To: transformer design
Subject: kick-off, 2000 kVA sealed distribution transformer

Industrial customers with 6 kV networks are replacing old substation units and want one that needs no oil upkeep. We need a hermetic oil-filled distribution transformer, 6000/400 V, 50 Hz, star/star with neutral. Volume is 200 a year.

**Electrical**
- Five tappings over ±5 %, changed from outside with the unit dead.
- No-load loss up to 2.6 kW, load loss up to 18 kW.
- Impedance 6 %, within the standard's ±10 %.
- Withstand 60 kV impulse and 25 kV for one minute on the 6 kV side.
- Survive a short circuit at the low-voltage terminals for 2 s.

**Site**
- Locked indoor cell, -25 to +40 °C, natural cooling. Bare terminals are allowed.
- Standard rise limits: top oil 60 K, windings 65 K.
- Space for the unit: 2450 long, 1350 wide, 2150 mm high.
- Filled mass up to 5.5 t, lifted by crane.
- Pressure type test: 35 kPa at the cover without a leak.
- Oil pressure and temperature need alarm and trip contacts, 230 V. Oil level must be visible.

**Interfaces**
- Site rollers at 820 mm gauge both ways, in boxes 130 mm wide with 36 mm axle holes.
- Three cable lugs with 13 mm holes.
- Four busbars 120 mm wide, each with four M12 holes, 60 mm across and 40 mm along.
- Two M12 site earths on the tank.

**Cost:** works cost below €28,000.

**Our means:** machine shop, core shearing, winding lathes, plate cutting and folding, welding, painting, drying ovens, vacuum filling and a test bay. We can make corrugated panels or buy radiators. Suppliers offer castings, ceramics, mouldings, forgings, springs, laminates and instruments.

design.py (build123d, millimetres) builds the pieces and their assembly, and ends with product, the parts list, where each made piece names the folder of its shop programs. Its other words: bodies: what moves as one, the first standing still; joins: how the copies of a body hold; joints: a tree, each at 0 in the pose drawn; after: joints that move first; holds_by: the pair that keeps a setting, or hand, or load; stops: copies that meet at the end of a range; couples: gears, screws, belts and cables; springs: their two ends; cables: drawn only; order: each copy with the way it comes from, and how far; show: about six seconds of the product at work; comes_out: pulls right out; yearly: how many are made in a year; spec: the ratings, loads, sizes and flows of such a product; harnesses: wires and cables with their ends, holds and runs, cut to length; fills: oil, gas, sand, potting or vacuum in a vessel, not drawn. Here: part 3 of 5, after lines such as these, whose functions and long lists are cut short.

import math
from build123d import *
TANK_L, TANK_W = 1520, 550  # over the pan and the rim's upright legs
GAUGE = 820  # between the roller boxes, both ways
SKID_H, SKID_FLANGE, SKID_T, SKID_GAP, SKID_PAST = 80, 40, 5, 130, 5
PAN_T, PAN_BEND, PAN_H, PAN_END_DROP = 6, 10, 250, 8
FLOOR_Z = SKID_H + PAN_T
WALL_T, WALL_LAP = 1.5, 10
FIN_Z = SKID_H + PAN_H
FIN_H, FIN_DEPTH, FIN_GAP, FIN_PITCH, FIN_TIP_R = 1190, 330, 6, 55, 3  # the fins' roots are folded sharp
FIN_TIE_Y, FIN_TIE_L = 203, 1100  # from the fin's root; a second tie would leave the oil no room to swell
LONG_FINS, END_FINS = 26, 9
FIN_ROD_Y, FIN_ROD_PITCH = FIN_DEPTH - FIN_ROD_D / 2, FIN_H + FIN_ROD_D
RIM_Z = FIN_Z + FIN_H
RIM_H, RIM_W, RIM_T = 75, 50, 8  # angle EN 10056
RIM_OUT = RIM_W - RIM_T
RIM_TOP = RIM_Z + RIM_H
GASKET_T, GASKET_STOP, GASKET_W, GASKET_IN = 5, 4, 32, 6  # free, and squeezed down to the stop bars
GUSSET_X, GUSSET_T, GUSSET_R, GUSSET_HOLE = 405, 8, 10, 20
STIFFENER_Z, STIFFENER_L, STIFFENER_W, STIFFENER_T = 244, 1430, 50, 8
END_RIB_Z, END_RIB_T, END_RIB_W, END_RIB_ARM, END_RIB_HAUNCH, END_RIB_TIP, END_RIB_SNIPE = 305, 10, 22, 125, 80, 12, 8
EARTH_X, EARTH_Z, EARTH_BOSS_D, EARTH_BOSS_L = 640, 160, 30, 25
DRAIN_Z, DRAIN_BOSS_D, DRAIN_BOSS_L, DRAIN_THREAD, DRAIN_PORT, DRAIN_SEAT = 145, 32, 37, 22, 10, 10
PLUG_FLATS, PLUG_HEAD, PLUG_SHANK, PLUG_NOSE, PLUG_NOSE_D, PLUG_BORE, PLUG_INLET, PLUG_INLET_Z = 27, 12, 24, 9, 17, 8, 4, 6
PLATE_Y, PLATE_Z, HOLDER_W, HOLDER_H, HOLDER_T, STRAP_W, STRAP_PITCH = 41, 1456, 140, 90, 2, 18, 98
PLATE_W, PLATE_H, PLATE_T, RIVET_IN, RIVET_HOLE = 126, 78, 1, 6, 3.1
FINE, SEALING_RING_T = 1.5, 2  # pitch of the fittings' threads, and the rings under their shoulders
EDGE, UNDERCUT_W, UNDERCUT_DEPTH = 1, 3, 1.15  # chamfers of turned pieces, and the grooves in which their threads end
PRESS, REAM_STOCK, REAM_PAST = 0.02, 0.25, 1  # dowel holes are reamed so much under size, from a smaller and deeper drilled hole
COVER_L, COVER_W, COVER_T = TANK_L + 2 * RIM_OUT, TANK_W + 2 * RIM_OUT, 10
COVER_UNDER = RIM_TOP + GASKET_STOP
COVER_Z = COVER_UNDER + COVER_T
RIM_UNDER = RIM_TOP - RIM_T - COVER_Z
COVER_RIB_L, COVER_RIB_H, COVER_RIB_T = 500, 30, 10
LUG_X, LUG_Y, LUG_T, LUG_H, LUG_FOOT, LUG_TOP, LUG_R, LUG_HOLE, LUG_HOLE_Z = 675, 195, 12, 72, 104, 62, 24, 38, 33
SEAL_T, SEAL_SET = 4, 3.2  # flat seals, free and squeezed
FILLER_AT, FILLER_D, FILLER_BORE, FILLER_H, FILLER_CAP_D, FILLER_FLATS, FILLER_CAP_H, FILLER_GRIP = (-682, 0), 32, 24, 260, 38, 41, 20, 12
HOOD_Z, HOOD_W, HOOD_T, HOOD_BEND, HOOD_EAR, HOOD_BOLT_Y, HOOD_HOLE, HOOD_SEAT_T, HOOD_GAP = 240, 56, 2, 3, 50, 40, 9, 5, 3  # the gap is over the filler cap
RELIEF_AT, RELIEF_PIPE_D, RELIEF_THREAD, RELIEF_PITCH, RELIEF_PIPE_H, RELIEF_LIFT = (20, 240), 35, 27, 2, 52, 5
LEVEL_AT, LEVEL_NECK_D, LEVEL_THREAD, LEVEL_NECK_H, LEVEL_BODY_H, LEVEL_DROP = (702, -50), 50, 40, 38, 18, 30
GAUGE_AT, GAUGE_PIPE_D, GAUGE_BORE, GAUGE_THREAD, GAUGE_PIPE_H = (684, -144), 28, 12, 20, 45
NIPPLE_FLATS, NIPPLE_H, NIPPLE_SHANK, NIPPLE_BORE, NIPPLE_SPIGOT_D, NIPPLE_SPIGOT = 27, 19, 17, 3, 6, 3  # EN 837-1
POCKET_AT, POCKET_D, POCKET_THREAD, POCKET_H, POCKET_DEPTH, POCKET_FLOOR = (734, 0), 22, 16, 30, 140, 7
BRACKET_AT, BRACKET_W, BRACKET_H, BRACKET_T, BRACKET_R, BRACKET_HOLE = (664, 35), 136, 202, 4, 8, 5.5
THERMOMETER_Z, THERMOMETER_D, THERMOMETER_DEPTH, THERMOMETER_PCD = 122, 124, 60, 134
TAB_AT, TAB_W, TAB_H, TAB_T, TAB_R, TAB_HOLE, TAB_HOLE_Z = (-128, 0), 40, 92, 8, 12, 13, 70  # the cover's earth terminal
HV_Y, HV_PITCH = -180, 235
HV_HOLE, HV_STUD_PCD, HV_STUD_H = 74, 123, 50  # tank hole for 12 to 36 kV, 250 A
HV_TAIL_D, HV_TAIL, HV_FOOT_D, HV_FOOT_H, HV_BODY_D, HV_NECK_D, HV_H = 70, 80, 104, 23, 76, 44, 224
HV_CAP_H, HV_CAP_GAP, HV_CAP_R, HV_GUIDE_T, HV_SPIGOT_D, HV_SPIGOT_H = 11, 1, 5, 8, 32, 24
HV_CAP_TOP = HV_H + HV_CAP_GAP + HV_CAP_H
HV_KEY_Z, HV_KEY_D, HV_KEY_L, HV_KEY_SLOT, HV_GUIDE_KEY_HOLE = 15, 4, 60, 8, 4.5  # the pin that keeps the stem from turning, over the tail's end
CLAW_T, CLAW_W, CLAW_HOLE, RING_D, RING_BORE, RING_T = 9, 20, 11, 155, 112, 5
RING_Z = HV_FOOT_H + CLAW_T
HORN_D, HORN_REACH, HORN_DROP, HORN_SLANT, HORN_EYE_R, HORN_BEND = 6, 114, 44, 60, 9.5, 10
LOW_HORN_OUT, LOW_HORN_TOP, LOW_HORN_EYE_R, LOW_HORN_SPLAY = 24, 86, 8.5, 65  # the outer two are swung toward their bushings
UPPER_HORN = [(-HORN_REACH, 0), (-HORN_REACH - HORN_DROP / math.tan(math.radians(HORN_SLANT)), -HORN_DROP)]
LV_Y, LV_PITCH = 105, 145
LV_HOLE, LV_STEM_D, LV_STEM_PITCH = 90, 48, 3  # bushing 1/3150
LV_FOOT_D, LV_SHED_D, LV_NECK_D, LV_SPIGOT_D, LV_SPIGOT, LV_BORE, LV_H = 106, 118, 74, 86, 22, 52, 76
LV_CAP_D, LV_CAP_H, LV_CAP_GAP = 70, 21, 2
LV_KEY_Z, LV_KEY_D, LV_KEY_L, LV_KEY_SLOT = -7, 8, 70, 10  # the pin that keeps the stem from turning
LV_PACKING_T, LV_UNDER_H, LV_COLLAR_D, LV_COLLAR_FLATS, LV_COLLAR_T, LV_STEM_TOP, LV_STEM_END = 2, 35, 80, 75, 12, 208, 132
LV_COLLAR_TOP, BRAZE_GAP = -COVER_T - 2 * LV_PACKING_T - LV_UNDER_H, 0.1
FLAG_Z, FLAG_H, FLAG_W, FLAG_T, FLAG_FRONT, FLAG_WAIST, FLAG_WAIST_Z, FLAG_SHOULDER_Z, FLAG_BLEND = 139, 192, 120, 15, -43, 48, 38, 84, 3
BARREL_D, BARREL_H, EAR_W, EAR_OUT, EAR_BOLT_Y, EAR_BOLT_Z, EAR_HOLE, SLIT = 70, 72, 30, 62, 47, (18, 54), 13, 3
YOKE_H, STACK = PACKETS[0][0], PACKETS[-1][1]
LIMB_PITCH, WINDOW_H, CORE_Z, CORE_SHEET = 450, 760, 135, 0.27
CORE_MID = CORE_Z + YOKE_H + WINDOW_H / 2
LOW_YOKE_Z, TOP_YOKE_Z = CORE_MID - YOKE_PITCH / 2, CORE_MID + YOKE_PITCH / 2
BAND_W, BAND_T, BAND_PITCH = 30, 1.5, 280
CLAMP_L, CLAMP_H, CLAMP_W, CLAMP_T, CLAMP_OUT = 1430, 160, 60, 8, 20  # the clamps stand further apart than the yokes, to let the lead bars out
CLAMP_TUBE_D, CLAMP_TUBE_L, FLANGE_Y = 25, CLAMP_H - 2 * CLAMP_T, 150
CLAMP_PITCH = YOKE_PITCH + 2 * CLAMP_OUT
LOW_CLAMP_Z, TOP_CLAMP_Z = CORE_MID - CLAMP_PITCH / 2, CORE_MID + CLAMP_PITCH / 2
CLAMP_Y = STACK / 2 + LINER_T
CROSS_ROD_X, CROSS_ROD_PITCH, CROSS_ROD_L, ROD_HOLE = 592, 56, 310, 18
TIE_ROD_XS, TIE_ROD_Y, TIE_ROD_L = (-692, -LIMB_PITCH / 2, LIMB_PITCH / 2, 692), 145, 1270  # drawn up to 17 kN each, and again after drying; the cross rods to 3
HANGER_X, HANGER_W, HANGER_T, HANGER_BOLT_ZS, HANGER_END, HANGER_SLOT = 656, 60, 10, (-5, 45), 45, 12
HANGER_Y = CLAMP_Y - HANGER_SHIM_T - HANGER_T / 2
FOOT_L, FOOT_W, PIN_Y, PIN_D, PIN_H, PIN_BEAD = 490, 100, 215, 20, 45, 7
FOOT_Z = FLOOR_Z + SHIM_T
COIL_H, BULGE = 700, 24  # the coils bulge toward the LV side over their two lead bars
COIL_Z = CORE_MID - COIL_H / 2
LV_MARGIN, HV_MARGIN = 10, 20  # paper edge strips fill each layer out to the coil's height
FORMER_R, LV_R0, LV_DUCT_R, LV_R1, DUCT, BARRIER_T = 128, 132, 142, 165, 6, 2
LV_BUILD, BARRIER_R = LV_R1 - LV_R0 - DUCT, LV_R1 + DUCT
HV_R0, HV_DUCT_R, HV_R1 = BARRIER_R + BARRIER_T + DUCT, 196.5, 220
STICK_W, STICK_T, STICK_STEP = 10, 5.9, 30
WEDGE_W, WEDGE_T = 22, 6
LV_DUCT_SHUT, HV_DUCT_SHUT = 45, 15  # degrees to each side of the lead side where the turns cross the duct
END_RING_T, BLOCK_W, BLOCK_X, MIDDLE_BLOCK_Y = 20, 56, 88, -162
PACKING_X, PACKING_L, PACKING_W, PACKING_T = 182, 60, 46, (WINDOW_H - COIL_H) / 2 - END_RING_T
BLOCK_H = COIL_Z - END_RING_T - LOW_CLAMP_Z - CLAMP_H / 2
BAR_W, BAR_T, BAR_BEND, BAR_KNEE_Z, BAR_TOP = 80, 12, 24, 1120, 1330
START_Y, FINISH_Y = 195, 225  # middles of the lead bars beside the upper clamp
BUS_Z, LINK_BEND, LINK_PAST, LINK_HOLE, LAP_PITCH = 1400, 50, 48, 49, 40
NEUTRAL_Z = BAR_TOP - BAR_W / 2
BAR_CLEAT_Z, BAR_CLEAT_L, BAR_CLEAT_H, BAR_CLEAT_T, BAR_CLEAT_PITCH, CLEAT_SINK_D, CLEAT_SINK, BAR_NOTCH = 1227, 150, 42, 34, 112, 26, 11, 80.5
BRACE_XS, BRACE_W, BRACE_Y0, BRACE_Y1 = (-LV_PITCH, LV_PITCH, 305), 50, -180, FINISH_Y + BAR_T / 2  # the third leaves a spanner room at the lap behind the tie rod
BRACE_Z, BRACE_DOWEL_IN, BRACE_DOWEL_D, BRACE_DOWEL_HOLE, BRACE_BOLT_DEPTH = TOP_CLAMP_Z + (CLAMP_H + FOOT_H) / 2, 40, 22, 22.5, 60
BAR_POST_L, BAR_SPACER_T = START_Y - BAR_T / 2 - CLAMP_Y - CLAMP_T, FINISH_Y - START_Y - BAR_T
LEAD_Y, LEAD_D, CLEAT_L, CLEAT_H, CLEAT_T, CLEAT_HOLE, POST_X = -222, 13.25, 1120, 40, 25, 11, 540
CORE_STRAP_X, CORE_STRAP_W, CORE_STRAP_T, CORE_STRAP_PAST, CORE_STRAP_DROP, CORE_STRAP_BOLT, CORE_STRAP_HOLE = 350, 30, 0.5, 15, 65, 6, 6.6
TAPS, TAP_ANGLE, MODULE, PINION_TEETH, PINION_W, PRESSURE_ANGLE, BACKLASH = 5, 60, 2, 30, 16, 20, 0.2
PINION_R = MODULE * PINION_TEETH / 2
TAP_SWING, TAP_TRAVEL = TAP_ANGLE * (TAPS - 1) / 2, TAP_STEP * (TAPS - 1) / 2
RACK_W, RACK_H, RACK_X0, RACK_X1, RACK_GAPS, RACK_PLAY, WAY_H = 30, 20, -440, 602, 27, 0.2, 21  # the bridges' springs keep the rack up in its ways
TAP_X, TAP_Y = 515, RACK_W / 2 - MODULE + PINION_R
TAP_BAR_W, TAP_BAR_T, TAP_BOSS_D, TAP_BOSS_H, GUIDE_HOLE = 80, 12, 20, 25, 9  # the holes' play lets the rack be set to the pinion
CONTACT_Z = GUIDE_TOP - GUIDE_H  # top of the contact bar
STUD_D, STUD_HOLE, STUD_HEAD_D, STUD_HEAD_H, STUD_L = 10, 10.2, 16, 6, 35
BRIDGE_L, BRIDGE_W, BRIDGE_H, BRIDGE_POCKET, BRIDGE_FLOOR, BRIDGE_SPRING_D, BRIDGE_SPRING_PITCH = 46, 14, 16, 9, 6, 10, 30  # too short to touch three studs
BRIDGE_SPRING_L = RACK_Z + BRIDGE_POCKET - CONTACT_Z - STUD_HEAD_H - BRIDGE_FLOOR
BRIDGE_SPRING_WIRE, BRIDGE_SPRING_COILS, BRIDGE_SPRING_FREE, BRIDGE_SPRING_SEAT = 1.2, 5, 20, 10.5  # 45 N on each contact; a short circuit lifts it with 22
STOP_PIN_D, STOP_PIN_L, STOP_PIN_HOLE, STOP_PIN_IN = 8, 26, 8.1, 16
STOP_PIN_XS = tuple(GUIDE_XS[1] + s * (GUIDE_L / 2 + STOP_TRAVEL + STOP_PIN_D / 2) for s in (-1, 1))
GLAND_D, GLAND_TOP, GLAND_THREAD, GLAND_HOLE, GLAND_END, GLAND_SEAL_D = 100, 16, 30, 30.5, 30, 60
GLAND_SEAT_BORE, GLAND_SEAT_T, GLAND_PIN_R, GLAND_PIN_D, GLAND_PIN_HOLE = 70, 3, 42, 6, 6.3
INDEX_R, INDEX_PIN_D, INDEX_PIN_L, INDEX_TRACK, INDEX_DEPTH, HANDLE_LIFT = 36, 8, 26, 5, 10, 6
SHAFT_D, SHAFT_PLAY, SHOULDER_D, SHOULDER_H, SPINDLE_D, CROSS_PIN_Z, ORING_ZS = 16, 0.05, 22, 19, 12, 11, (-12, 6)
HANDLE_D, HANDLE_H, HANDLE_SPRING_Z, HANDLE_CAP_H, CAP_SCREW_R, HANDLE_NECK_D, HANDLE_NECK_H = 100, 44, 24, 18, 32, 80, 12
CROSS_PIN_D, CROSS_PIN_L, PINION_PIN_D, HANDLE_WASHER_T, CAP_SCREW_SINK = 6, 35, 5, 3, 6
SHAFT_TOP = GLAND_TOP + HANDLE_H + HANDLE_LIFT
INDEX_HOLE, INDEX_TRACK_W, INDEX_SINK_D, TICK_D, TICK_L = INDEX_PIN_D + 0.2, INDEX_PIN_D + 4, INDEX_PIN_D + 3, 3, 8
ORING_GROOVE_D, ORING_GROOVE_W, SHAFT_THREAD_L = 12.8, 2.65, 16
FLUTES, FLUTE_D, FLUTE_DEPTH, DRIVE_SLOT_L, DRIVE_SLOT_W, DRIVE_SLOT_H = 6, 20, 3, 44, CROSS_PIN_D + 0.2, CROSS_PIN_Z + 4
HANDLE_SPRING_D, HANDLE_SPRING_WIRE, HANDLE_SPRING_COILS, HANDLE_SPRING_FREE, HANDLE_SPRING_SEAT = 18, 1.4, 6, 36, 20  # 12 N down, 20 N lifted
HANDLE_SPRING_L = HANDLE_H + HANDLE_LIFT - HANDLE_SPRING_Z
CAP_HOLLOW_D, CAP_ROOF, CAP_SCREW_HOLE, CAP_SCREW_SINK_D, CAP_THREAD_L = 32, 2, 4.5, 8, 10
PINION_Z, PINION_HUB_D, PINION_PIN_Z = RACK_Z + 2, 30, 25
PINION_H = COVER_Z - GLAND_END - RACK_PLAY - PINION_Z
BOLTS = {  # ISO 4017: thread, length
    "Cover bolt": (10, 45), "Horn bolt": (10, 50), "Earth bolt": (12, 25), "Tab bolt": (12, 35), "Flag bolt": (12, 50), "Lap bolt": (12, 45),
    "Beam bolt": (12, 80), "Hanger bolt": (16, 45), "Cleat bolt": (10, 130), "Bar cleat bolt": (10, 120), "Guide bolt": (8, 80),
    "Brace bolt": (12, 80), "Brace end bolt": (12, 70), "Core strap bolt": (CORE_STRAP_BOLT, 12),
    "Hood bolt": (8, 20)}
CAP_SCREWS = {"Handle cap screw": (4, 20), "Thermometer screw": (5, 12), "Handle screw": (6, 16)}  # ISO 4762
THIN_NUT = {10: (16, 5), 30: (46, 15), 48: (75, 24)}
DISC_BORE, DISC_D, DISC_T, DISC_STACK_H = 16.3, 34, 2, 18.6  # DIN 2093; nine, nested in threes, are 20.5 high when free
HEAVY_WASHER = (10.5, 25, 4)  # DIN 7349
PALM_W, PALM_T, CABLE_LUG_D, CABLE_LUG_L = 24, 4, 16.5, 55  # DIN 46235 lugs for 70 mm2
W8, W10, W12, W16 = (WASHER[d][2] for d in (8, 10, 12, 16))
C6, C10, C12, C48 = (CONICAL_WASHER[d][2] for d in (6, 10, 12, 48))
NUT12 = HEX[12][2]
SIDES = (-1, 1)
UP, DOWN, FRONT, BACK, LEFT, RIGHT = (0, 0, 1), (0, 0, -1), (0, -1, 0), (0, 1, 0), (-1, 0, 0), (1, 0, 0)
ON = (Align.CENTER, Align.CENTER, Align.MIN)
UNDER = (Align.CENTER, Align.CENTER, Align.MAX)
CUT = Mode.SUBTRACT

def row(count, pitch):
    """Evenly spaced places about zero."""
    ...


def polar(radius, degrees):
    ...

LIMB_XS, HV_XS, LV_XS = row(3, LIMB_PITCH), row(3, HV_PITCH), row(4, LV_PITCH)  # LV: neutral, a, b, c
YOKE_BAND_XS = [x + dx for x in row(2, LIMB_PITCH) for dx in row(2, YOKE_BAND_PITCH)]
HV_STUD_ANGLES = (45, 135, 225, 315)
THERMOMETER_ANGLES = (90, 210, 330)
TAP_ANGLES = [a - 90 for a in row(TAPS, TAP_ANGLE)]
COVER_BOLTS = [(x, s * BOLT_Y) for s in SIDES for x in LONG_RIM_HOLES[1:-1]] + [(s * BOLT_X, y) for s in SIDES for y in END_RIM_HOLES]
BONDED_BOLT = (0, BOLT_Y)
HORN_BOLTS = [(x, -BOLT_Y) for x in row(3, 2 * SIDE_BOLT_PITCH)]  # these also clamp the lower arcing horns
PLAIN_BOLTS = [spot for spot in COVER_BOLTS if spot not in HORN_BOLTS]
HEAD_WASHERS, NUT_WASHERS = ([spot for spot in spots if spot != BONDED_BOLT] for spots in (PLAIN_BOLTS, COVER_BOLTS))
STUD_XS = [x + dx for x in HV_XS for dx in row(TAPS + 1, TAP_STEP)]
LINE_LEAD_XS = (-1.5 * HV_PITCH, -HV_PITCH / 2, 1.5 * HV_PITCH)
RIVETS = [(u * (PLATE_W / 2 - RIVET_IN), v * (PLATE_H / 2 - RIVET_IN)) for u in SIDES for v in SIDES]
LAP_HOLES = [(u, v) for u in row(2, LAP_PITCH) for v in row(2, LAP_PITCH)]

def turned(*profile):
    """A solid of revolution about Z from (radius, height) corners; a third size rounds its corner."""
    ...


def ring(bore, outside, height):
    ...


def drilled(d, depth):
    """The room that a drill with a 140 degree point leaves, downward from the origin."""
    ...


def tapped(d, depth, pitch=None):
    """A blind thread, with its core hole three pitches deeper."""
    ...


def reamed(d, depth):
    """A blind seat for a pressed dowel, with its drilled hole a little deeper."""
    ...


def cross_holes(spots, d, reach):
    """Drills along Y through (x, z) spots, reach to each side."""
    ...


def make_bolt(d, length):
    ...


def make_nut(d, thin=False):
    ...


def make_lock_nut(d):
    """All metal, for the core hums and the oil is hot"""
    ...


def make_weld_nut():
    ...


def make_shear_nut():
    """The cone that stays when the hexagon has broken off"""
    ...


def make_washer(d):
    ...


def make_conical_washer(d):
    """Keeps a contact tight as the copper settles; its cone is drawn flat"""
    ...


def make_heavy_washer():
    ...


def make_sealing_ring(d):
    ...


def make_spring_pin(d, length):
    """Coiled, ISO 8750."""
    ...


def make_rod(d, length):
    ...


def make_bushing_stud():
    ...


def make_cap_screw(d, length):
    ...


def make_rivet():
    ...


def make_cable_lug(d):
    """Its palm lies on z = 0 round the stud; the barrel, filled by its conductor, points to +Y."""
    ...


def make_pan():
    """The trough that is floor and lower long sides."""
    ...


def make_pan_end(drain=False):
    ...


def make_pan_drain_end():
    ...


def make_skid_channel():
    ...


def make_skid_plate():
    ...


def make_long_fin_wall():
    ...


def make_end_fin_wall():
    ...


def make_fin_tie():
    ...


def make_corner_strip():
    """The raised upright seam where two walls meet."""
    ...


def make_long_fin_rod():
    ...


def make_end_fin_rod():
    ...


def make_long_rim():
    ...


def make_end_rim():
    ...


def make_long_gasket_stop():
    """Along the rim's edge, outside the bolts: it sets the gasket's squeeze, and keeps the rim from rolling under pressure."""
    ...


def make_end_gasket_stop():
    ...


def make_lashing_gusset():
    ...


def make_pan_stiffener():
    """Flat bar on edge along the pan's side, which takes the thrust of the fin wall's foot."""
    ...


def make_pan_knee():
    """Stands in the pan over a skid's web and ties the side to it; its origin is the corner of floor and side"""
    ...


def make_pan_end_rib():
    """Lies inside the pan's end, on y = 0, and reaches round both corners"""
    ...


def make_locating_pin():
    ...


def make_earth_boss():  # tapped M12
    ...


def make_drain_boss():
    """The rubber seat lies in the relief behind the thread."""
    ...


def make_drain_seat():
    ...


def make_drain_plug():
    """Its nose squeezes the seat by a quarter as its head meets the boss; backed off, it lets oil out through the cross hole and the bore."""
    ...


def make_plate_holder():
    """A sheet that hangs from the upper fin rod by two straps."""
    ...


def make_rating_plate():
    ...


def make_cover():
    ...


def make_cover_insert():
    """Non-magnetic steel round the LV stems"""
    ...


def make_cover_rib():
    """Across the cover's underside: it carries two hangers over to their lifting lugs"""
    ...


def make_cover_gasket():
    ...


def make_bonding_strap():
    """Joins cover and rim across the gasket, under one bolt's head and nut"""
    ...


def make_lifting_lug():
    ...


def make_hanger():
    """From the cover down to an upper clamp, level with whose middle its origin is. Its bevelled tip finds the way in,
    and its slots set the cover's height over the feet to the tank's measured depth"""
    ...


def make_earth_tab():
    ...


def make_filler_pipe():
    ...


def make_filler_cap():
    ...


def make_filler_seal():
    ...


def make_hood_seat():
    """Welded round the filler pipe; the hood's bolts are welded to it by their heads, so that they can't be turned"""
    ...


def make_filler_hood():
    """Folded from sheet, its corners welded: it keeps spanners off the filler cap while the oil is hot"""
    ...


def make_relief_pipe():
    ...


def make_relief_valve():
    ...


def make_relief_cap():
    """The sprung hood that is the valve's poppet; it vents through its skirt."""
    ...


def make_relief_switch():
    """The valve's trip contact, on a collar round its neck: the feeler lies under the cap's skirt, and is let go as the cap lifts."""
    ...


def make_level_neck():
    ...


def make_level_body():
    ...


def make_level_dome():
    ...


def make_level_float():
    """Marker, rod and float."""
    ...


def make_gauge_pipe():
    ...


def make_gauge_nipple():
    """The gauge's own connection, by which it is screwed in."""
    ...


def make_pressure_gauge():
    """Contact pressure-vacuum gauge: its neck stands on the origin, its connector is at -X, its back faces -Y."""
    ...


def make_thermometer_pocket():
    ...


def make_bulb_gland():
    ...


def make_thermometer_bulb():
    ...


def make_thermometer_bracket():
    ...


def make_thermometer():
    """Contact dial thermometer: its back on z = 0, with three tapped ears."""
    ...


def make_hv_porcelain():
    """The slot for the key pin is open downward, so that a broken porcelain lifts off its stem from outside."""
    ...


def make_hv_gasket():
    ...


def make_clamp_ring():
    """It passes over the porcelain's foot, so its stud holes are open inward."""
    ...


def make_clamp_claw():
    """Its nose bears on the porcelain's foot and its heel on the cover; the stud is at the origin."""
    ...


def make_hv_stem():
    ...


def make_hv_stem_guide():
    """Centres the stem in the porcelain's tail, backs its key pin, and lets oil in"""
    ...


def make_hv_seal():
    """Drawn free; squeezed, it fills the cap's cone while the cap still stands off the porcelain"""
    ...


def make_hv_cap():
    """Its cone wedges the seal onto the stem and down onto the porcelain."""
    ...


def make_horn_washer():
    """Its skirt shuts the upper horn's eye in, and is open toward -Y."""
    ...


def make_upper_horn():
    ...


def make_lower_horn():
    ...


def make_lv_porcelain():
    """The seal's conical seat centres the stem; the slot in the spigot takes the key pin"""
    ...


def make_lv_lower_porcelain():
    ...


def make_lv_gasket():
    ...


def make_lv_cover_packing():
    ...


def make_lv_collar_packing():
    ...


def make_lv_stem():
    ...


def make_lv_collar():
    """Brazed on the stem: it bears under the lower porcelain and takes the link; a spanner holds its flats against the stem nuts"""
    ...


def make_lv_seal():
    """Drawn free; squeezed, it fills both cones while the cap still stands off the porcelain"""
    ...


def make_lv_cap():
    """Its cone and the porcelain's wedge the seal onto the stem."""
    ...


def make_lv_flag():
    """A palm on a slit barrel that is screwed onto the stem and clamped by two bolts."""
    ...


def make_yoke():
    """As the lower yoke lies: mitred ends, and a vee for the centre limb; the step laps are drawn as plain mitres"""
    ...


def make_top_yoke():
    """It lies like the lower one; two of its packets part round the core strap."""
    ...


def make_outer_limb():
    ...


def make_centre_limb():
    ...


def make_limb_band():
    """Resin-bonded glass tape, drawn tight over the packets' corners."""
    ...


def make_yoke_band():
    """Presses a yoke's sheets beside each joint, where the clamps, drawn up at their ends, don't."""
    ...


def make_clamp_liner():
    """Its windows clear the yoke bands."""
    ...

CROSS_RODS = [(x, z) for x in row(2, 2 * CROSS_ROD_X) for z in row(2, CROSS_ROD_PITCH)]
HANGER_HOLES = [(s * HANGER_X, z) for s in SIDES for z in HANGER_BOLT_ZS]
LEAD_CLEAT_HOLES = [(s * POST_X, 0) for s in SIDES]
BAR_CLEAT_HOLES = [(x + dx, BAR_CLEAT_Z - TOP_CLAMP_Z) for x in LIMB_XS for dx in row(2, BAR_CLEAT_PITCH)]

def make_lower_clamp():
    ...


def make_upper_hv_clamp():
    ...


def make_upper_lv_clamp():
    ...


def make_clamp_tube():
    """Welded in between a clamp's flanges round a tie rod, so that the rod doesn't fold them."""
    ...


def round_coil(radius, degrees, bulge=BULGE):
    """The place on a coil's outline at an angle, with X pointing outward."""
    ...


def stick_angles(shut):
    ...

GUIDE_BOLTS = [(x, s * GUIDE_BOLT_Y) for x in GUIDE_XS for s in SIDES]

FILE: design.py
def make_tap_rack():
    """Carries one bridge a phase in pockets underneath"""
    slope, tip = math.tan(math.radians(PRESSURE_ANGLE)), RACK_W / 2
    half = (math.pi * MODULE / 2 + BACKLASH) / 2
    mouth, root = half + MODULE * slope, half - 1.25 * MODULE * slope
    with BuildPart() as part:
        with BuildSketch():
            with Locations((RACK_X0, 0)):
                Rectangle(RACK_X1 - RACK_X0, RACK_W, align=(Align.MIN, Align.CENTER))
            with Locations(*[(TAP_X + x, tip) for x in row(RACK_GAPS, math.pi * MODULE)]):
                Polygon((-root, -2.25 * MODULE), (root, -2.25 * MODULE), (mouth, 0), (-mouth, 0), align=None, mode=CUT)
        extrude(amount=RACK_H)
        with BuildSketch():
            with Locations(*[(x, 0) for x in HV_XS]):
                SlotOverall(BRIDGE_L + 2 * RACK_PLAY, BRIDGE_W + 2 * RACK_PLAY)
        extrude(amount=BRIDGE_POCKET, mode=CUT)
        with Locations(*[toward(FRONT, x, -tip, RACK_H / 2) for x in STOP_PIN_XS]):
            add(drilled(STOP_PIN_HOLE, STOP_PIN_IN), mode=CUT)
    return part.part


def make_rack_stop_pin():
    """Of insulating rod, for it lies between a live bridge and a guide's earthed bolt"""
    return ring(0, STOP_PIN_D, STOP_PIN_L)


def make_tap_bridge():
    with BuildPart() as part:
        with BuildSketch():
            SlotOverall(BRIDGE_L, BRIDGE_W)
        extrude(amount=BRIDGE_H)
        chamfer(part.edges().group_by(Axis.Z)[0], 1)
        with Locations(*[(x, 0, BRIDGE_FLOOR) for x in row(2, BRIDGE_SPRING_PITCH)]):
            Cylinder(BRIDGE_SPRING_SEAT / 2, BRIDGE_H, align=ON, mode=CUT)
    return part.part


def make_bridge_spring():
    return ring(BRIDGE_SPRING_D - 2 * BRIDGE_SPRING_WIRE, BRIDGE_SPRING_D, BRIDGE_SPRING_L)


def make_tap_pinion():
    """Involute teeth, one of them pointing at the rack"""
    angle = math.radians(PRESSURE_ANGLE)
    base, root, tip = PINION_R * math.cos(angle), PINION_R - 1.25 * MODULE, PINION_R + MODULE

    def flank(r):
        roll = math.acos(min(base / r, 1))
        return math.degrees(math.pi / 2 / PINION_TEETH + math.tan(angle) - angle - math.tan(roll) + roll)

    step = 360 / PINION_TEETH
    with BuildPart() as part:
        with BuildSketch():
            with BuildLine():
                for k in range(PINION_TEETH):
                    middle = k * step - 90
                    for s in SIDES:
                        Line(polar(root, middle + s * flank(base)), polar(base, middle + s * flank(base)))
                        ThreePointArc(*[polar(r, middle + s * flank(r)) for r in (base, PINION_R, tip)])
                    CenterArc((0, 0), tip, middle - flank(tip), 2 * flank(tip))
                    CenterArc((0, 0), root, middle + flank(base), step - 2 * flank(base))
            make_face()
        extrude(amount=PINION_W)
        Cylinder(PINION_HUB_D / 2, PINION_H, align=ON)
        Hole(SHAFT_D / 2)
        add(cross_holes([(0, PINION_PIN_Z)], PINION_PIN_D, PINION_HUB_D), mode=CUT)
    return part.part


def make_tap_gland():
    """The shaft's bearing. Its top has a track for the index pin with a countersunk hole at each tap, and its rim a tick for each."""
    bore, neck, r = SHAFT_D / 2, GLAND_THREAD / 2, GLAND_D / 2
    with BuildPart() as part:
        add(turned((bore, -GLAND_END), (neck - EDGE, -GLAND_END), (neck, EDGE - GLAND_END), (neck, GLAND_SEAT_T), (r, GLAND_SEAT_T), (r, GLAND_TOP - EDGE),
                   (r - EDGE, GLAND_TOP), (bore + 0.7, GLAND_TOP), (bore, GLAND_TOP - 2)))
        with BuildSketch(Plane.XY.offset(GLAND_TOP)):
            SlotArc(CenterArc((0, 0), INDEX_R, -90 - TAP_SWING, 2 * TAP_SWING, mode=Mode.PRIVATE), INDEX_TRACK_W)
        extrude(amount=-INDEX_TRACK, mode=CUT)
        with Locations(*[(*polar(INDEX_R, a), GLAND_TOP - INDEX_TRACK) for a in TAP_ANGLES]):
            CounterSinkHole(INDEX_HOLE / 2, INDEX_SINK_D / 2, INDEX_DEPTH + 1 - INDEX_TRACK, 90)
        with Locations((0, GLAND_PIN_R)):
            Hole(GLAND_PIN_D / 2)
        with Locations(*[(*polar(r, a), GLAND_TOP) for a in TAP_ANGLES]):
            Cylinder(TICK_D / 2, TICK_L, align=UNDER, mode=CUT)
    return part.part


def make_tap_gland_seat():
    """The gland is nutted down hard on it: it sets the seal's squeeze, and its hole takes the pin that keeps the index in time"""
    with BuildPart() as part:
        add(ring(GLAND_SEAT_BORE, GLAND_D, GLAND_SEAT_T))
        with Locations((0, GLAND_PIN_R)):
            Hole(GLAND_PIN_HOLE / 2)
    return part.part


def make_tap_gland_seal():
    return ring(GLAND_HOLE, GLAND_SEAL_D, SEAL_T)


def make_tap_shaft():
    r, low, top = (SHAFT_D - SHAFT_PLAY) / 2, PINION_Z - COVER_Z, GLAND_TOP + SHOULDER_H
    shoulder, spindle = (SHOULDER_D - 2 * SHAFT_PLAY) / 2, (SPINDLE_D - 2 * SHAFT_PLAY) / 2
    with BuildPart() as part:
        add(turned((0, low), (r - 1, low), (r, low + 2), (r, GLAND_TOP), (shoulder, GLAND_TOP), (shoulder, top), (spindle, top), (spindle, SHAFT_TOP), (0, SHAFT_TOP)))
        with Locations((0, 0, SHAFT_TOP)):
            add(tapped(6, SHAFT_THREAD_L), mode=CUT)
        with Locations(*[(0, 0, z - ORING_GROOVE_W / 2) for z in ORING_ZS]):
            add(ring(ORING_GROOVE_D, SHAFT_D + 1, ORING_GROOVE_W), mode=CUT)
        add(cross_holes([(0, low + PINION_PIN_Z)], PINION_PIN_D, SHAFT_D), mode=CUT)
        add(cross_holes([(0, GLAND_TOP + CROSS_PIN_Z)], CROSS_PIN_D - PRESS, SHOULDER_D), mode=CUT)
    return part.part


def make_tap_handle():
    """A fluted knob that slides on the shaft's cross pin; fingers lift it by the neck under its cap, and the tick over its index pin shows the tap."""
    r, neck, step, web, seat = HANDLE_D / 2, HANDLE_NECK_D / 2, HANDLE_H - HANDLE_NECK_H, SHOULDER_H + 1, HANDLE_SPRING_SEAT / 2
    with BuildPart() as part:
        add(turned((SHOULDER_D / 2, 0), (r - 1, 0), (r, 1), (r, step - 2), (r - 2, step), (neck, step), (neck, HANDLE_H), (seat, HANDLE_H),
                   (seat, HANDLE_SPRING_Z), (SPINDLE_D / 2, HANDLE_SPRING_Z), (SPINDLE_D / 2, web), (SHOULDER_D / 2, web)))
        with BuildSketch():
            SlotOverall(DRIVE_SLOT_L, DRIVE_SLOT_W, rotation=90)
        extrude(amount=DRIVE_SLOT_H, mode=CUT)
        with PolarLocations(r + FLUTE_D / 2 - FLUTE_DEPTH, FLUTES):
            Cylinder(FLUTE_D / 2, HANDLE_H, align=ON, mode=CUT)
        with Locations((0, -r)):
            Cylinder(TICK_D / 2, TICK_L, align=ON, mode=CUT)
        with Locations(toward(DOWN, 0, -INDEX_R, 0)):
            add(reamed(INDEX_PIN_D, INDEX_PIN_L - INDEX_DEPTH), mode=CUT)
        with Locations(*[(s * CAP_SCREW_R, 0, HANDLE_H) for s in SIDES]):
            add(tapped(4, CAP_THREAD_L), mode=CUT)
    return part.part


def make_handle_spring():
    return ring(HANDLE_SPRING_D - 2 * HANDLE_SPRING_WIRE, HANDLE_SPRING_D, HANDLE_SPRING_L)


def make_handle_washer():  # the spring's upper seat and the stop of the lift
    return ring(6.4, 28, HANDLE_WASHER_T)


def make_handle_cap():
    with BuildPart() as part:
        Cylinder(HANDLE_D / 2, HANDLE_CAP_H, align=ON)
        fillet(part.edges().sort_by(Axis.Z)[-1], 5)
        Cylinder(CAP_HOLLOW_D / 2, HANDLE_CAP_H - CAP_ROOF, align=ON, mode=CUT)
        with Locations(*[(s * CAP_SCREW_R, 0, HANDLE_CAP_H) for s in SIDES]):
            CounterBoreHole(CAP_SCREW_HOLE / 2, CAP_SCREW_SINK_D / 2, CAP_SCREW_SINK)
    return part.part


# ---------------------------------------------------------------- places
def toward(way, x, y, z):
    """A place whose Z points the given way."""
    return Pos(x, y, z) * {UP: Rot(), DOWN: Rot(180, 0, 0), FRONT: Rot(90, 0, 0), BACK: Rot(-90, 0, 0), LEFT: Rot(0, -90, 0), RIGHT: Rot(0, 90, 0)}[way]


def on_cover(spot, z=0):
    return Pos(*spot, COVER_Z + z)


def along(places, z, flip=False):
    """The same places, moved along their own Z and perhaps turned over."""
    return [at * toward(DOWN if flip else UP, 0, 0, z) for at in places]


def aimed(at, tip, target):
    """The place, turned about Z until a tip of its piece points at another place."""
    way = target.position - at.position
    return at * Rot(0, 0, math.degrees(math.atan2(way.Y, way.X) - math.atan2(tip[1], tip[0])))


def copies(places, piece):
    return [at * piece for at in places]


SQUEEZE = (SEAL_SET - SEAL_T) / 2
long_sides = [Rot(0, 0, a) * Pos(0, TANK_W / 2) for a in (180, 0)]  # Y points out of the tank
end_sides = [Rot(0, 0, a) * Pos(0, TANK_L / 2) for a in (90, -90)]
corners = [Pos(u * (TANK_L / 2 + WALL_T), v * (TANK_W / 2 + WALL_T), FIN_Z + FIN_H / 2) * Rot(0, 0, a)
           for u, v, a in ((-1, -1, 180), (1, -1, 270), (-1, 1, 90), (1, 1, 0))]
fin_rods = [Pos(0, FIN_ROD_Y, FIN_Z + FIN_H / 2 + z) for z in row(2, FIN_ROD_PITCH)]
fin_ties = [[side * Pos(x, FIN_TIE_Y, FIN_Z + (FIN_H - FIN_TIE_L) / 2) for x in row(count, FIN_PITCH)]
            for sides, count in ((long_sides, LONG_FINS), (end_sides, END_FINS)) for side in sides]
skid_channels = [Pos(x + s * SKID_GAP / 2, 0, SKID_H / 2) * Rot(0, 0, -90 * s) for x in row(2, GAUGE) for s in SIDES]
skid_plates = [toward(FRONT, x, y + dy, SKID_H / 2) for x in row(2, GAUGE) for y in row(2, GAUGE) for dy in row(2, SKID_GAP + SKID_T)]
pan_knees = [side * Pos(x + dx, -PAN_T, FLOOR_Z) for side in long_sides for x in row(2, GAUGE) for dx in row(2, SKID_GAP + SKID_T)]
earth_bosses = [toward(BACK, s * EARTH_X, TANK_W / 2, EARTH_Z) for s in SIDES]
drain = toward(RIGHT, TANK_L / 2, 0, DRAIN_Z)
holder = Plane.YZ.location * Pos(PLATE_Y, PLATE_Z, TANK_L / 2 + FIN_DEPTH)
cover_bolts, plain_bolts, horn_bolts = ([on_cover(spot) for spot in spots] for spots in (COVER_BOLTS, PLAIN_BOLTS, HORN_BOLTS))
cover_washers = [on_cover(spot) for spot in HEAD_WASHERS] + [on_cover(spot, RIM_UNDER - W10) for spot in NUT_WASHERS]
relief, level = on_cover(RELIEF_AT, RELIEF_PIPE_H + SEALING_RING_T), on_cover(LEVEL_AT, LEVEL_NECK_H + SEALING_RING_T)
nipple = on_cover(GAUGE_AT, GAUGE_PIPE_H + SEALING_RING_T)
hood = on_cover(FILLER_AT, HOOD_Z)
hood_bolts = [hood * Pos(0, s * HOOD_BOLT_Y) for s in SIDES]
tab = on_cover(TAB_AT, TAB_HOLE_Z) * Rot(90, 0, 0)
thermometer = on_cover(BRACKET_AT, THERMOMETER_Z) * toward(BACK, 0, BRACKET_T, 0) * Rot(0, 0, 180)
thermometer_screws = [thermometer * toward(DOWN, *polar(THERMOMETER_PCD / 2, a), -BRACKET_T) for a in THERMOMETER_ANGLES]

hv = [on_cover((x, HV_Y)) for x in HV_XS]
hv_studs = [at * Rot(0, 0, a) * Pos(HV_STUD_PCD / 2, 0) for at in hv for a in HV_STUD_ANGLES]
lower_horns = [at * Rot(0, 0, splay - math.degrees(math.atan(LOW_HORN_EYE_R / LOW_HORN_OUT))) for at, splay in zip(horn_bolts, row(3, LOW_HORN_SPLAY))]
upper_horns = [aimed(at, (HORN_EYE_R, UPPER_HORN[-1][0]), lower * Pos(LOW_HORN_EYE_R, -LOW_HORN_OUT)) for at, lower in zip(hv, lower_horns)]
HV_NUT_Z = HV_CAP_TOP + 2 * HORN_D
HV_TAIL_NUT_Z = -HV_TAIL - HV_GUIDE_T
line_lugs = [at * Rot(0, 0, 90 if x > x_stem else -90) * toward(DOWN, 0, 0, HV_TAIL_NUT_Z - NUT12) for at, x, x_stem in zip(hv, LINE_LEAD_XS, HV_XS)]
lv = [on_cover((x, LV_Y)) for x in LV_XS]
under_links = along(lv, LV_COLLAR_TOP - LV_COLLAR_T - BAR_T, flip=True)
flag_bolts = [at * toward(RIGHT, 0, EAR_BOLT_Y, FLAG_Z + z) for at in lv for z in EAR_BOLT_Z]

coils = [Pos(x, 0, COIL_Z) for x in LIMB_XS]
top_strips = along(coils[:2], COIL_H - HV_MARGIN) + [coils[2] * Pos(0, 0, COIL_H) * Rot(0, 180, 0)]
limb_wedges = [coil * Rot(0, 0, a) * Pos(STACK / 2 + BAND_T + WEDGE_T / 2, 0, -END_RING_T) for coil in coils for a in range(0, 360, 90)]
stick_rings = [[round_coil(r + STICK_T / 2 + 0.01, a, bulge) for a in stick_angles(shut)] for r, bulge, shut in (
    (LV_DUCT_R, 0, LV_DUCT_SHUT), (LV_R1, BULGE, HV_DUCT_SHUT), (BARRIER_R + BARRIER_T, BULGE, HV_DUCT_SHUT), (HV_DUCT_R, BULGE, HV_DUCT_SHUT))]
sticks = [coil * at for coil in coils for places in stick_rings for at in places]
BLOCK_SPOTS = [(u * BLOCK_X, s * (CLAMP_Y + CLAMP_W / 2)) for s in SIDES for u in SIDES] + [(0, MIDDLE_BLOCK_Y)]
RINGS_UNDER, RINGS_TOP = COIL_Z - END_RING_T, COIL_Z + COIL_H + END_RING_T
end_blocks = [Pos(x + dx, y, z) for z in (RINGS_UNDER - BLOCK_H, RINGS_TOP) for x in LIMB_XS for dx, y in BLOCK_SPOTS]
end_packings = [Pos(x + s * PACKING_X, BULGE / 2, z) for z in (RINGS_UNDER - PACKING_T, RINGS_TOP) for x in LIMB_XS for s in SIDES]
end_bridges = [Pos(s * (LIMB_PITCH + PACKING_X), 0, z) for z in (RINGS_UNDER - BLOCK_H, RINGS_TOP + PACKING_T) for s in SIDES]
clamp_tubes = [Pos(x, s * TIE_ROD_Y, z - CLAMP_TUBE_L / 2) for z in (LOW_CLAMP_Z, TOP_CLAMP_Z) for s in SIDES for x in TIE_ROD_XS]
hangers = [Pos(u * HANGER_X, 0, TOP_CLAMP_Z) * Rot(0, 0, a) * Pos(0, HANGER_Y) for a in (180, 0) for u in SIDES]
weld_nuts = [toward(BACK, x, y, TOP_CLAMP_Z + z) for y, holes in ((CLAMP_Y + CLAMP_T, BAR_CLEAT_HOLES), (-CLAMP_Y, LEAD_CLEAT_HOLES)) for x, z in holes]
cross_rods = [toward(BACK, x, 0, z + dz) for z in (LOW_YOKE_Z, TOP_YOKE_Z) for x, dz in CROSS_RODS]
cross_rod_ends = along(cross_rods, -CLAMP_Y - CLAMP_T, flip=True) + along(cross_rods, CLAMP_Y + CLAMP_T)
tie_rods = [Pos(x, s * TIE_ROD_Y, CORE_MID) for s in SIDES for x in TIE_ROD_XS]
TIE_GRIP = CLAMP_PITCH + CLAMP_H
tie_rod_feet, tie_rod_tops = along(tie_rods, -TIE_GRIP / 2, flip=True), along(tie_rods, TIE_GRIP / 2)

tie_rod_ends = tie_rod_feet + along(tie_rod_tops, DISC_STACK_H)
BEAM_TOP = 2 * CORE_MID - FOOT_Z
beam_bolts = [toward(way, x, s * FLANGE_Y, z) for way, z in ((UP, FOOT_Z), (DOWN, BEAM_TOP)) for s in SIDES for x in row(2, GAUGE)]
brace_bolts = [toward(DOWN, x, s * FLANGE_Y, BEAM_TOP) for s in SIDES for x in BRACE_XS]
brace_ends = [toward(BACK, x, BRACE_Y1 + BAR_T, BRACE_Z) for x in BRACE_XS]
hanger_bolts = [toward(way, x, s * CLAMP_Y, TOP_CLAMP_Z + z) for s, way in zip(SIDES, (FRONT, BACK)) for x, z in HANGER_HOLES]
laps = [(LV_XS[0], START_Y + BAR_T / 2, NEUTRAL_Z)] + [(x, FINISH_Y + BAR_T / 2, BUS_Z) for x in LV_XS[1:]]
lap_bolts = [toward(BACK, x + u, y, z + v) for x, y, z in laps for u, v in LAP_HOLES]
bar_posts = [toward(BACK, x, CLAMP_Y + CLAMP_T, BAR_CLEAT_Z) for x in LIMB_XS]
bar_cleats = along(bar_posts, BAR_POST_L + BAR_T + BAR_SPACER_T)
bar_cleat_bolts = [at * Pos(x, 0, BAR_CLEAT_T - CLEAT_SINK) for at in bar_cleats for x in row(2, BAR_CLEAT_PITCH)]
cleat_bolts = [toward(FRONT, s * POST_X, LEAD_Y, TOP_CLAMP_Z) for s in SIDES]
core_strap = Pos(CORE_STRAP_X, FLANGE_Y, TOP_CLAMP_Z + CLAMP_H / 2)

tap = on_cover((TAP_X, TAP_Y))
handle = tap * Pos(0, 0, GLAND_TOP)
guide_bolts = [toward(DOWN, x, y, CONTACT_Z - TAP_BAR_T) for x, y in GUIDE_BOLTS]
tap_studs = [Pos(x, 0, CONTACT_Z) for x in STUD_XS]
tap_lugs = along(tap_studs, -TAP_BAR_T - THIN_NUT[10][1], flip=True)
bridges = [Pos(x, 0, CONTACT_Z + STUD_HEAD_H) for x in HV_XS]

if __name__ == "__main__":
    assembly = Compound(children=[
        Pos(0, 0, SKID_H) * make_pan(),  # Pan-1
        Pos(-TANK_L / 2, 0, SKID_H) * make_pan_end(),  # Pan end-1
        Pos(TANK_L / 2 - PAN_T, 0, SKID_H) * make_pan_drain_end(),  # Pan drain end-1
        *copies(skid_channels, make_skid_channel()),  # Skid channel
        *copies(skid_plates, make_skid_plate()),  # Skid plate
        *copies(along(long_sides, FIN_Z + FIN_H / 2), make_long_fin_wall()),  # Long fin wall
        *copies(along(end_sides, FIN_Z + FIN_H / 2), make_end_fin_wall()),  # End fin wall
        *copies([at for wall in fin_ties for at in wall], make_fin_tie()),  # Fin tie
        *copies(corners, make_corner_strip()),  # Corner strip
        *copies([side * at for side in long_sides for at in fin_rods], make_long_fin_rod()),  # Long fin rod
        *copies([side * at for side in end_sides for at in fin_rods], make_end_fin_rod()),  # End fin rod
        *copies(along(long_sides, RIM_Z), make_long_rim()),  # Long rim
        *copies(along(end_sides, RIM_Z), make_end_rim()),  # End rim
        *copies([side * Pos(0, RIM_OUT - GASKET_STOP / 2, RIM_TOP) for side in long_sides], make_long_gasket_stop()),  # Long gasket stop
        *copies([side * Pos(0, RIM_OUT - GASKET_STOP / 2, RIM_TOP) for side in end_sides], make_end_gasket_stop()),  # End gasket stop
        *copies([side * Pos(s * GUSSET_X, 0, RIM_TOP - RIM_T) for side in long_sides for s in SIDES], make_lashing_gusset()),  # Lashing gusset
        *copies([side * Pos(0, STIFFENER_W / 2, STIFFENER_Z) for side in long_sides], make_pan_stiffener()),  # Pan stiffener
        *copies(pan_knees, make_pan_knee()),  # Pan knee
        *copies([side * Pos(0, -PAN_T, END_RIB_Z) for side in end_sides], make_pan_end_rib()),  # Pan end rib
        *copies([Pos(x, s * PIN_Y, FLOOR_Z) for x in row(2, GAUGE) for s in SIDES], make_locating_pin()),  # Locating pin
        *copies(earth_bosses, make_earth_boss()),  # Earth boss
        *copies(along(earth_bosses, EARTH_BOSS_L), make_washer(12)),  # Earth washer
        *copies(along(earth_bosses, EARTH_BOSS_L + W12), make_bolt(*BOLTS["Earth bolt"])),  # Earth bolt
        drain * make_drain_boss(),  # Drain boss-1
        drain * Pos(0, 0, DRAIN_SEAT) * make_drain_seat(),  # Drain seat-1
        drain * Pos(0, 0, DRAIN_BOSS_L - PLUG_SHANK) * make_drain_plug(),  # Drain plug-1
        holder * make_plate_holder(),  # Plate holder-1
        holder * Pos(0, 0, HOLDER_T) * make_rating_plate(),  # Rating plate-1
        *copies([holder * Pos(u, v, HOLDER_T + PLATE_T) for u, v in RIVETS], make_rivet()),  # Plate rivet

        Pos(0, 0, COVER_UNDER) * make_cover(),  # Cover-1
        Pos(0, LV_Y, COVER_UNDER) * make_cover_insert(),  # Cover insert-1
        *copies([Pos(s * (HANGER_X - HANGER_W / 2 - COVER_RIB_T / 2), 0, COVER_UNDER - COVER_RIB_H) for s in SIDES], make_cover_rib()),  # Cover rib
        Pos(0, 0, RIM_TOP + (GASKET_STOP - GASKET_T) / 2) * make_cover_gasket(),  # Cover gasket-1
        *copies(along(plain_bolts, W10), make_bolt(*BOLTS["Cover bolt"])),  # Cover bolt
        *copies(cover_washers, make_washer(10)),  # Cover washer
        *copies(along(cover_bolts, RIM_UNDER - W10, flip=True), make_nut(10)),  # Cover nut
        on_cover(BONDED_BOLT) * make_bonding_strap(),  # Bonding strap-1
        *copies([on_cover((u * LUG_X, v * LUG_Y)) for u in SIDES for v in SIDES], make_lifting_lug()),  # Lifting lug
        *copies(hangers, make_hanger()),  # Hanger
        on_cover(TAB_AT) * make_earth_tab(),  # Earth tab-1
        tab * Pos(0, 0, TAB_T / 2 + W12) * make_bolt(*BOLTS["Tab bolt"]),  # Tab bolt-1
        *copies([tab * Pos(0, 0, z) for z in (TAB_T / 2, -TAB_T / 2 - W12)], make_washer(12)),  # Tab washer
        tab * toward(DOWN, 0, 0, -TAB_T / 2 - W12) * make_nut(12),  # Tab nut-1
        on_cover(FILLER_AT) * make_filler_pipe(),  # Filler pipe-1
        on_cover(FILLER_AT, FILLER_H + SEAL_SET - SEAL_T) * make_filler_seal(),  # Filler seal-1
        on_cover(FILLER_AT, FILLER_H - FILLER_GRIP) * make_filler_cap(),  # Filler cap-1
        hood * Pos(0, 0, -HOOD_SEAT_T) * make_hood_seat(),  # Hood seat-1
        *copies(along(hood_bolts, -HOOD_SEAT_T, flip=True), make_bolt(*BOLTS["Hood bolt"])),  # Hood bolt
        hood * make_filler_hood(),  # Filler hood-1
        *copies(along(hood_bolts, HOOD_T), make_shear_nut()),  # Hood nut
        on_cover(RELIEF_AT) * make_relief_pipe(),  # Relief pipe-1
        on_cover(RELIEF_AT, RELIEF_PIPE_H) * make_sealing_ring(RELIEF_THREAD),  # Relief sealing ring-1
        relief * make_relief_valve(),  # Relief valve-1
        relief * make_relief_cap(),  # Relief cap-1
        relief * make_relief_switch(),  # Relief switch-1
        on_cover(LEVEL_AT) * make_level_neck(),  # Level neck-1
        on_cover(LEVEL_AT, LEVEL_NECK_H) * make_sealing_ring(LEVEL_THREAD),  # Level sealing ring-1
        level * make_level_body(),  # Level body-1
        level * Pos(0, 0, LEVEL_BODY_H) * make_level_dome(),  # Level dome-1
        level * make_level_float(),  # Level float-1
        on_cover(GAUGE_AT) * make_gauge_pipe(),  # Gauge pipe-1
        on_cover(GAUGE_AT, GAUGE_PIPE_H) * make_sealing_ring(GAUGE_THREAD),  # Nipple sealing ring-1
        nipple * make_gauge_nipple(),  # Gauge nipple-1
        nipple * Pos(0, 0, NIPPLE_H) * make_pressure_gauge(),  # Pressure gauge-1
        on_cover(POCKET_AT) * make_thermometer_pocket(),  # Thermometer pocket-1
        on_cover(POCKET_AT, POCKET_H) * make_bulb_gland(),  # Bulb gland-1
        on_cover(POCKET_AT, POCKET_H) * make_thermometer_bulb(),  # Thermometer bulb-1
        on_cover(BRACKET_AT) * make_thermometer_bracket(),  # Thermometer bracket-1
        thermometer * make_thermometer(),  # Thermometer-1
        *copies(thermometer_screws, make_cap_screw(*CAP_SCREWS["Thermometer screw"])),  # Thermometer screw

        *copies(hv, make_hv_porcelain()),  # HV porcelain
        *copies(along(hv, SQUEEZE), make_hv_gasket()),  # HV gasket
        *copies(hv_studs, make_bushing_stud()),  # Bushing stud
        *copies(hv_studs, make_clamp_claw()),  # Clamp claw
        *copies(along(hv, RING_Z), make_clamp_ring()),  # Clamp ring
        *copies(along(hv_studs, RING_Z + RING_T), make_washer(10)),  # Ring washer
        *copies(along(hv_studs, RING_Z + RING_T + W10), make_nut(10)),  # Ring nut
        *copies(hv, make_hv_stem()),  # HV stem
        *copies(along(hv, -HV_TAIL), make_hv_stem_guide()),  # HV stem guide
        *copies([at * toward(BACK, 0, -HV_KEY_L / 2, HV_KEY_Z - HV_TAIL) for at in hv], make_spring_pin(HV_KEY_D, HV_KEY_L)),  # HV key pin
        *copies(along(hv, HV_TAIL_NUT_Z, flip=True) + along(hv, HV_TAIL_NUT_Z - NUT12 - PALM_T - C12, flip=True), make_nut(12)),  # HV tail nut
        *copies(line_lugs, make_cable_lug(12)),  # Line lug
        *copies(along(line_lugs, PALM_T), make_conical_washer(12)),  # Line lug washer
        *copies(along(hv, HV_H - 1), make_hv_seal()),  # HV seal
        *copies(along(hv, HV_H + HV_CAP_GAP), make_hv_cap()),  # HV cap
        *copies(along(upper_horns, HV_CAP_TOP + HORN_D / 2), make_upper_horn()),  # Upper horn
        *copies(along(upper_horns, HV_NUT_Z - HORN_D), make_horn_washer()),  # Horn washer
        *copies(along(hv, HV_NUT_Z) + along(hv, HV_NUT_Z + NUT12 + 2 * W12), make_nut(12)),  # HV terminal nut
        *copies(along(hv, HV_NUT_Z + NUT12) + along(hv, HV_NUT_Z + NUT12 + W12), make_washer(12)),  # HV terminal washer
        *copies(along(lower_horns, HORN_D / 2), make_lower_horn()),  # Lower horn
        *copies(along(horn_bolts, HORN_D), make_heavy_washer()),  # Horn bolt washer
        *copies(along(horn_bolts, HORN_D + HEAVY_WASHER[2]), make_bolt(*BOLTS["Horn bolt"])),  # Horn bolt

        *copies(lv, make_lv_porcelain()),  # LV porcelain
        *copies(along(lv, SQUEEZE), make_lv_gasket()),  # LV gasket
        *copies(along(lv, -COVER_T - LV_PACKING_T), make_lv_cover_packing()),  # LV cover packing
        *copies(along(lv, LV_COLLAR_TOP + LV_PACKING_T), make_lv_lower_porcelain()),  # LV lower porcelain
        *copies(along(lv, LV_COLLAR_TOP), make_lv_collar_packing()),  # LV collar packing
        *copies(lv, make_lv_stem()),  # LV stem
        *copies(along(lv, LV_COLLAR_TOP - LV_COLLAR_T), make_lv_collar()),  # LV collar
        *copies([at * toward(BACK, 0, -LV_KEY_L / 2, LV_KEY_Z) for at in lv], make_spring_pin(LV_KEY_D, LV_KEY_L)),  # LV key pin
        *copies(along(lv, LV_H - 1), make_lv_seal()),  # LV seal
        *copies(along(lv, LV_H + LV_CAP_GAP), make_lv_cap()),  # LV cap
        *copies(along(lv, LV_H + LV_CAP_GAP + LV_CAP_H), make_nut(LV_STEM_D)),  # LV cap nut
        *copies(under_links, make_conical_washer(LV_STEM_D)),  # LV stem washer
        *copies(along(under_links, C48) + along(under_links, C48 + THIN_NUT[LV_STEM_D][1]), make_nut(LV_STEM_D, thin=True)),  # LV stem nut
        *copies(along(lv, FLAG_Z), make_lv_flag()),  # LV flag
        *copies(along(flag_bolts, EAR_W / 2), make_bolt(*BOLTS["Flag bolt"])),  # Flag bolt
        *copies(along(flag_bolts, -EAR_W / 2, flip=True), make_washer(12)),  # Flag washer
        *copies(along(flag_bolts, -EAR_W / 2 - W12, flip=True), make_nut(12)),  # Flag nut

        Pos(0, 0, LOW_YOKE_Z) * make_yoke(),  # Yoke-1
        toward(DOWN, 0, 0, TOP_YOKE_Z) * make_top_yoke(),  # Top yoke-1
        *copies([Rot(0, 0, a) * Pos(LIMB_PITCH, 0, CORE_MID) for a in (180, 0)], make_outer_limb()),  # Outer limb
        Pos(0, 0, CORE_MID) * make_centre_limb(),  # Centre limb-1
        *copies([Pos(x, 0, CORE_MID + z) for x in LIMB_XS for z in row(3, BAND_PITCH)], make_limb_band()),  # Limb band
        *copies([toward(RIGHT, x, 0, z) for z in (LOW_YOKE_Z, TOP_YOKE_Z) for x in YOKE_BAND_XS], make_yoke_band()),  # Yoke band
        *copies([toward(way, 0, s * STACK / 2, z) for z in (LOW_YOKE_Z, TOP_YOKE_Z) for s, way in zip(SIDES, (FRONT, BACK))], make_clamp_liner()),  # Clamp liner
        *copies([Rot(0, 0, a) * Pos(0, CLAMP_Y, LOW_CLAMP_Z) * Rot(0, 180, 0) for a in (180, 0)], make_lower_clamp()),  # Lower clamp
        Pos(0, -CLAMP_Y, TOP_CLAMP_Z) * Rot(0, 0, 180) * make_upper_hv_clamp(),  # Upper HV clamp-1
        Pos(0, CLAMP_Y, TOP_CLAMP_Z) * make_upper_lv_clamp(),  # Upper LV clamp-1
        *copies(clamp_tubes, make_clamp_tube()),  # Clamp tube
        *copies(weld_nuts, make_weld_nut()),  # Clamp weld nut
        *copies(along(cross_rods, CROSS_ROD_L / 2), make_rod(16, CROSS_ROD_L)),  # Cross rod
        *copies(cross_rod_ends, make_washer(16)),  # Cross rod washer
        *copies(along(cross_rod_ends, W16), make_lock_nut(16)),  # Cross rod nut
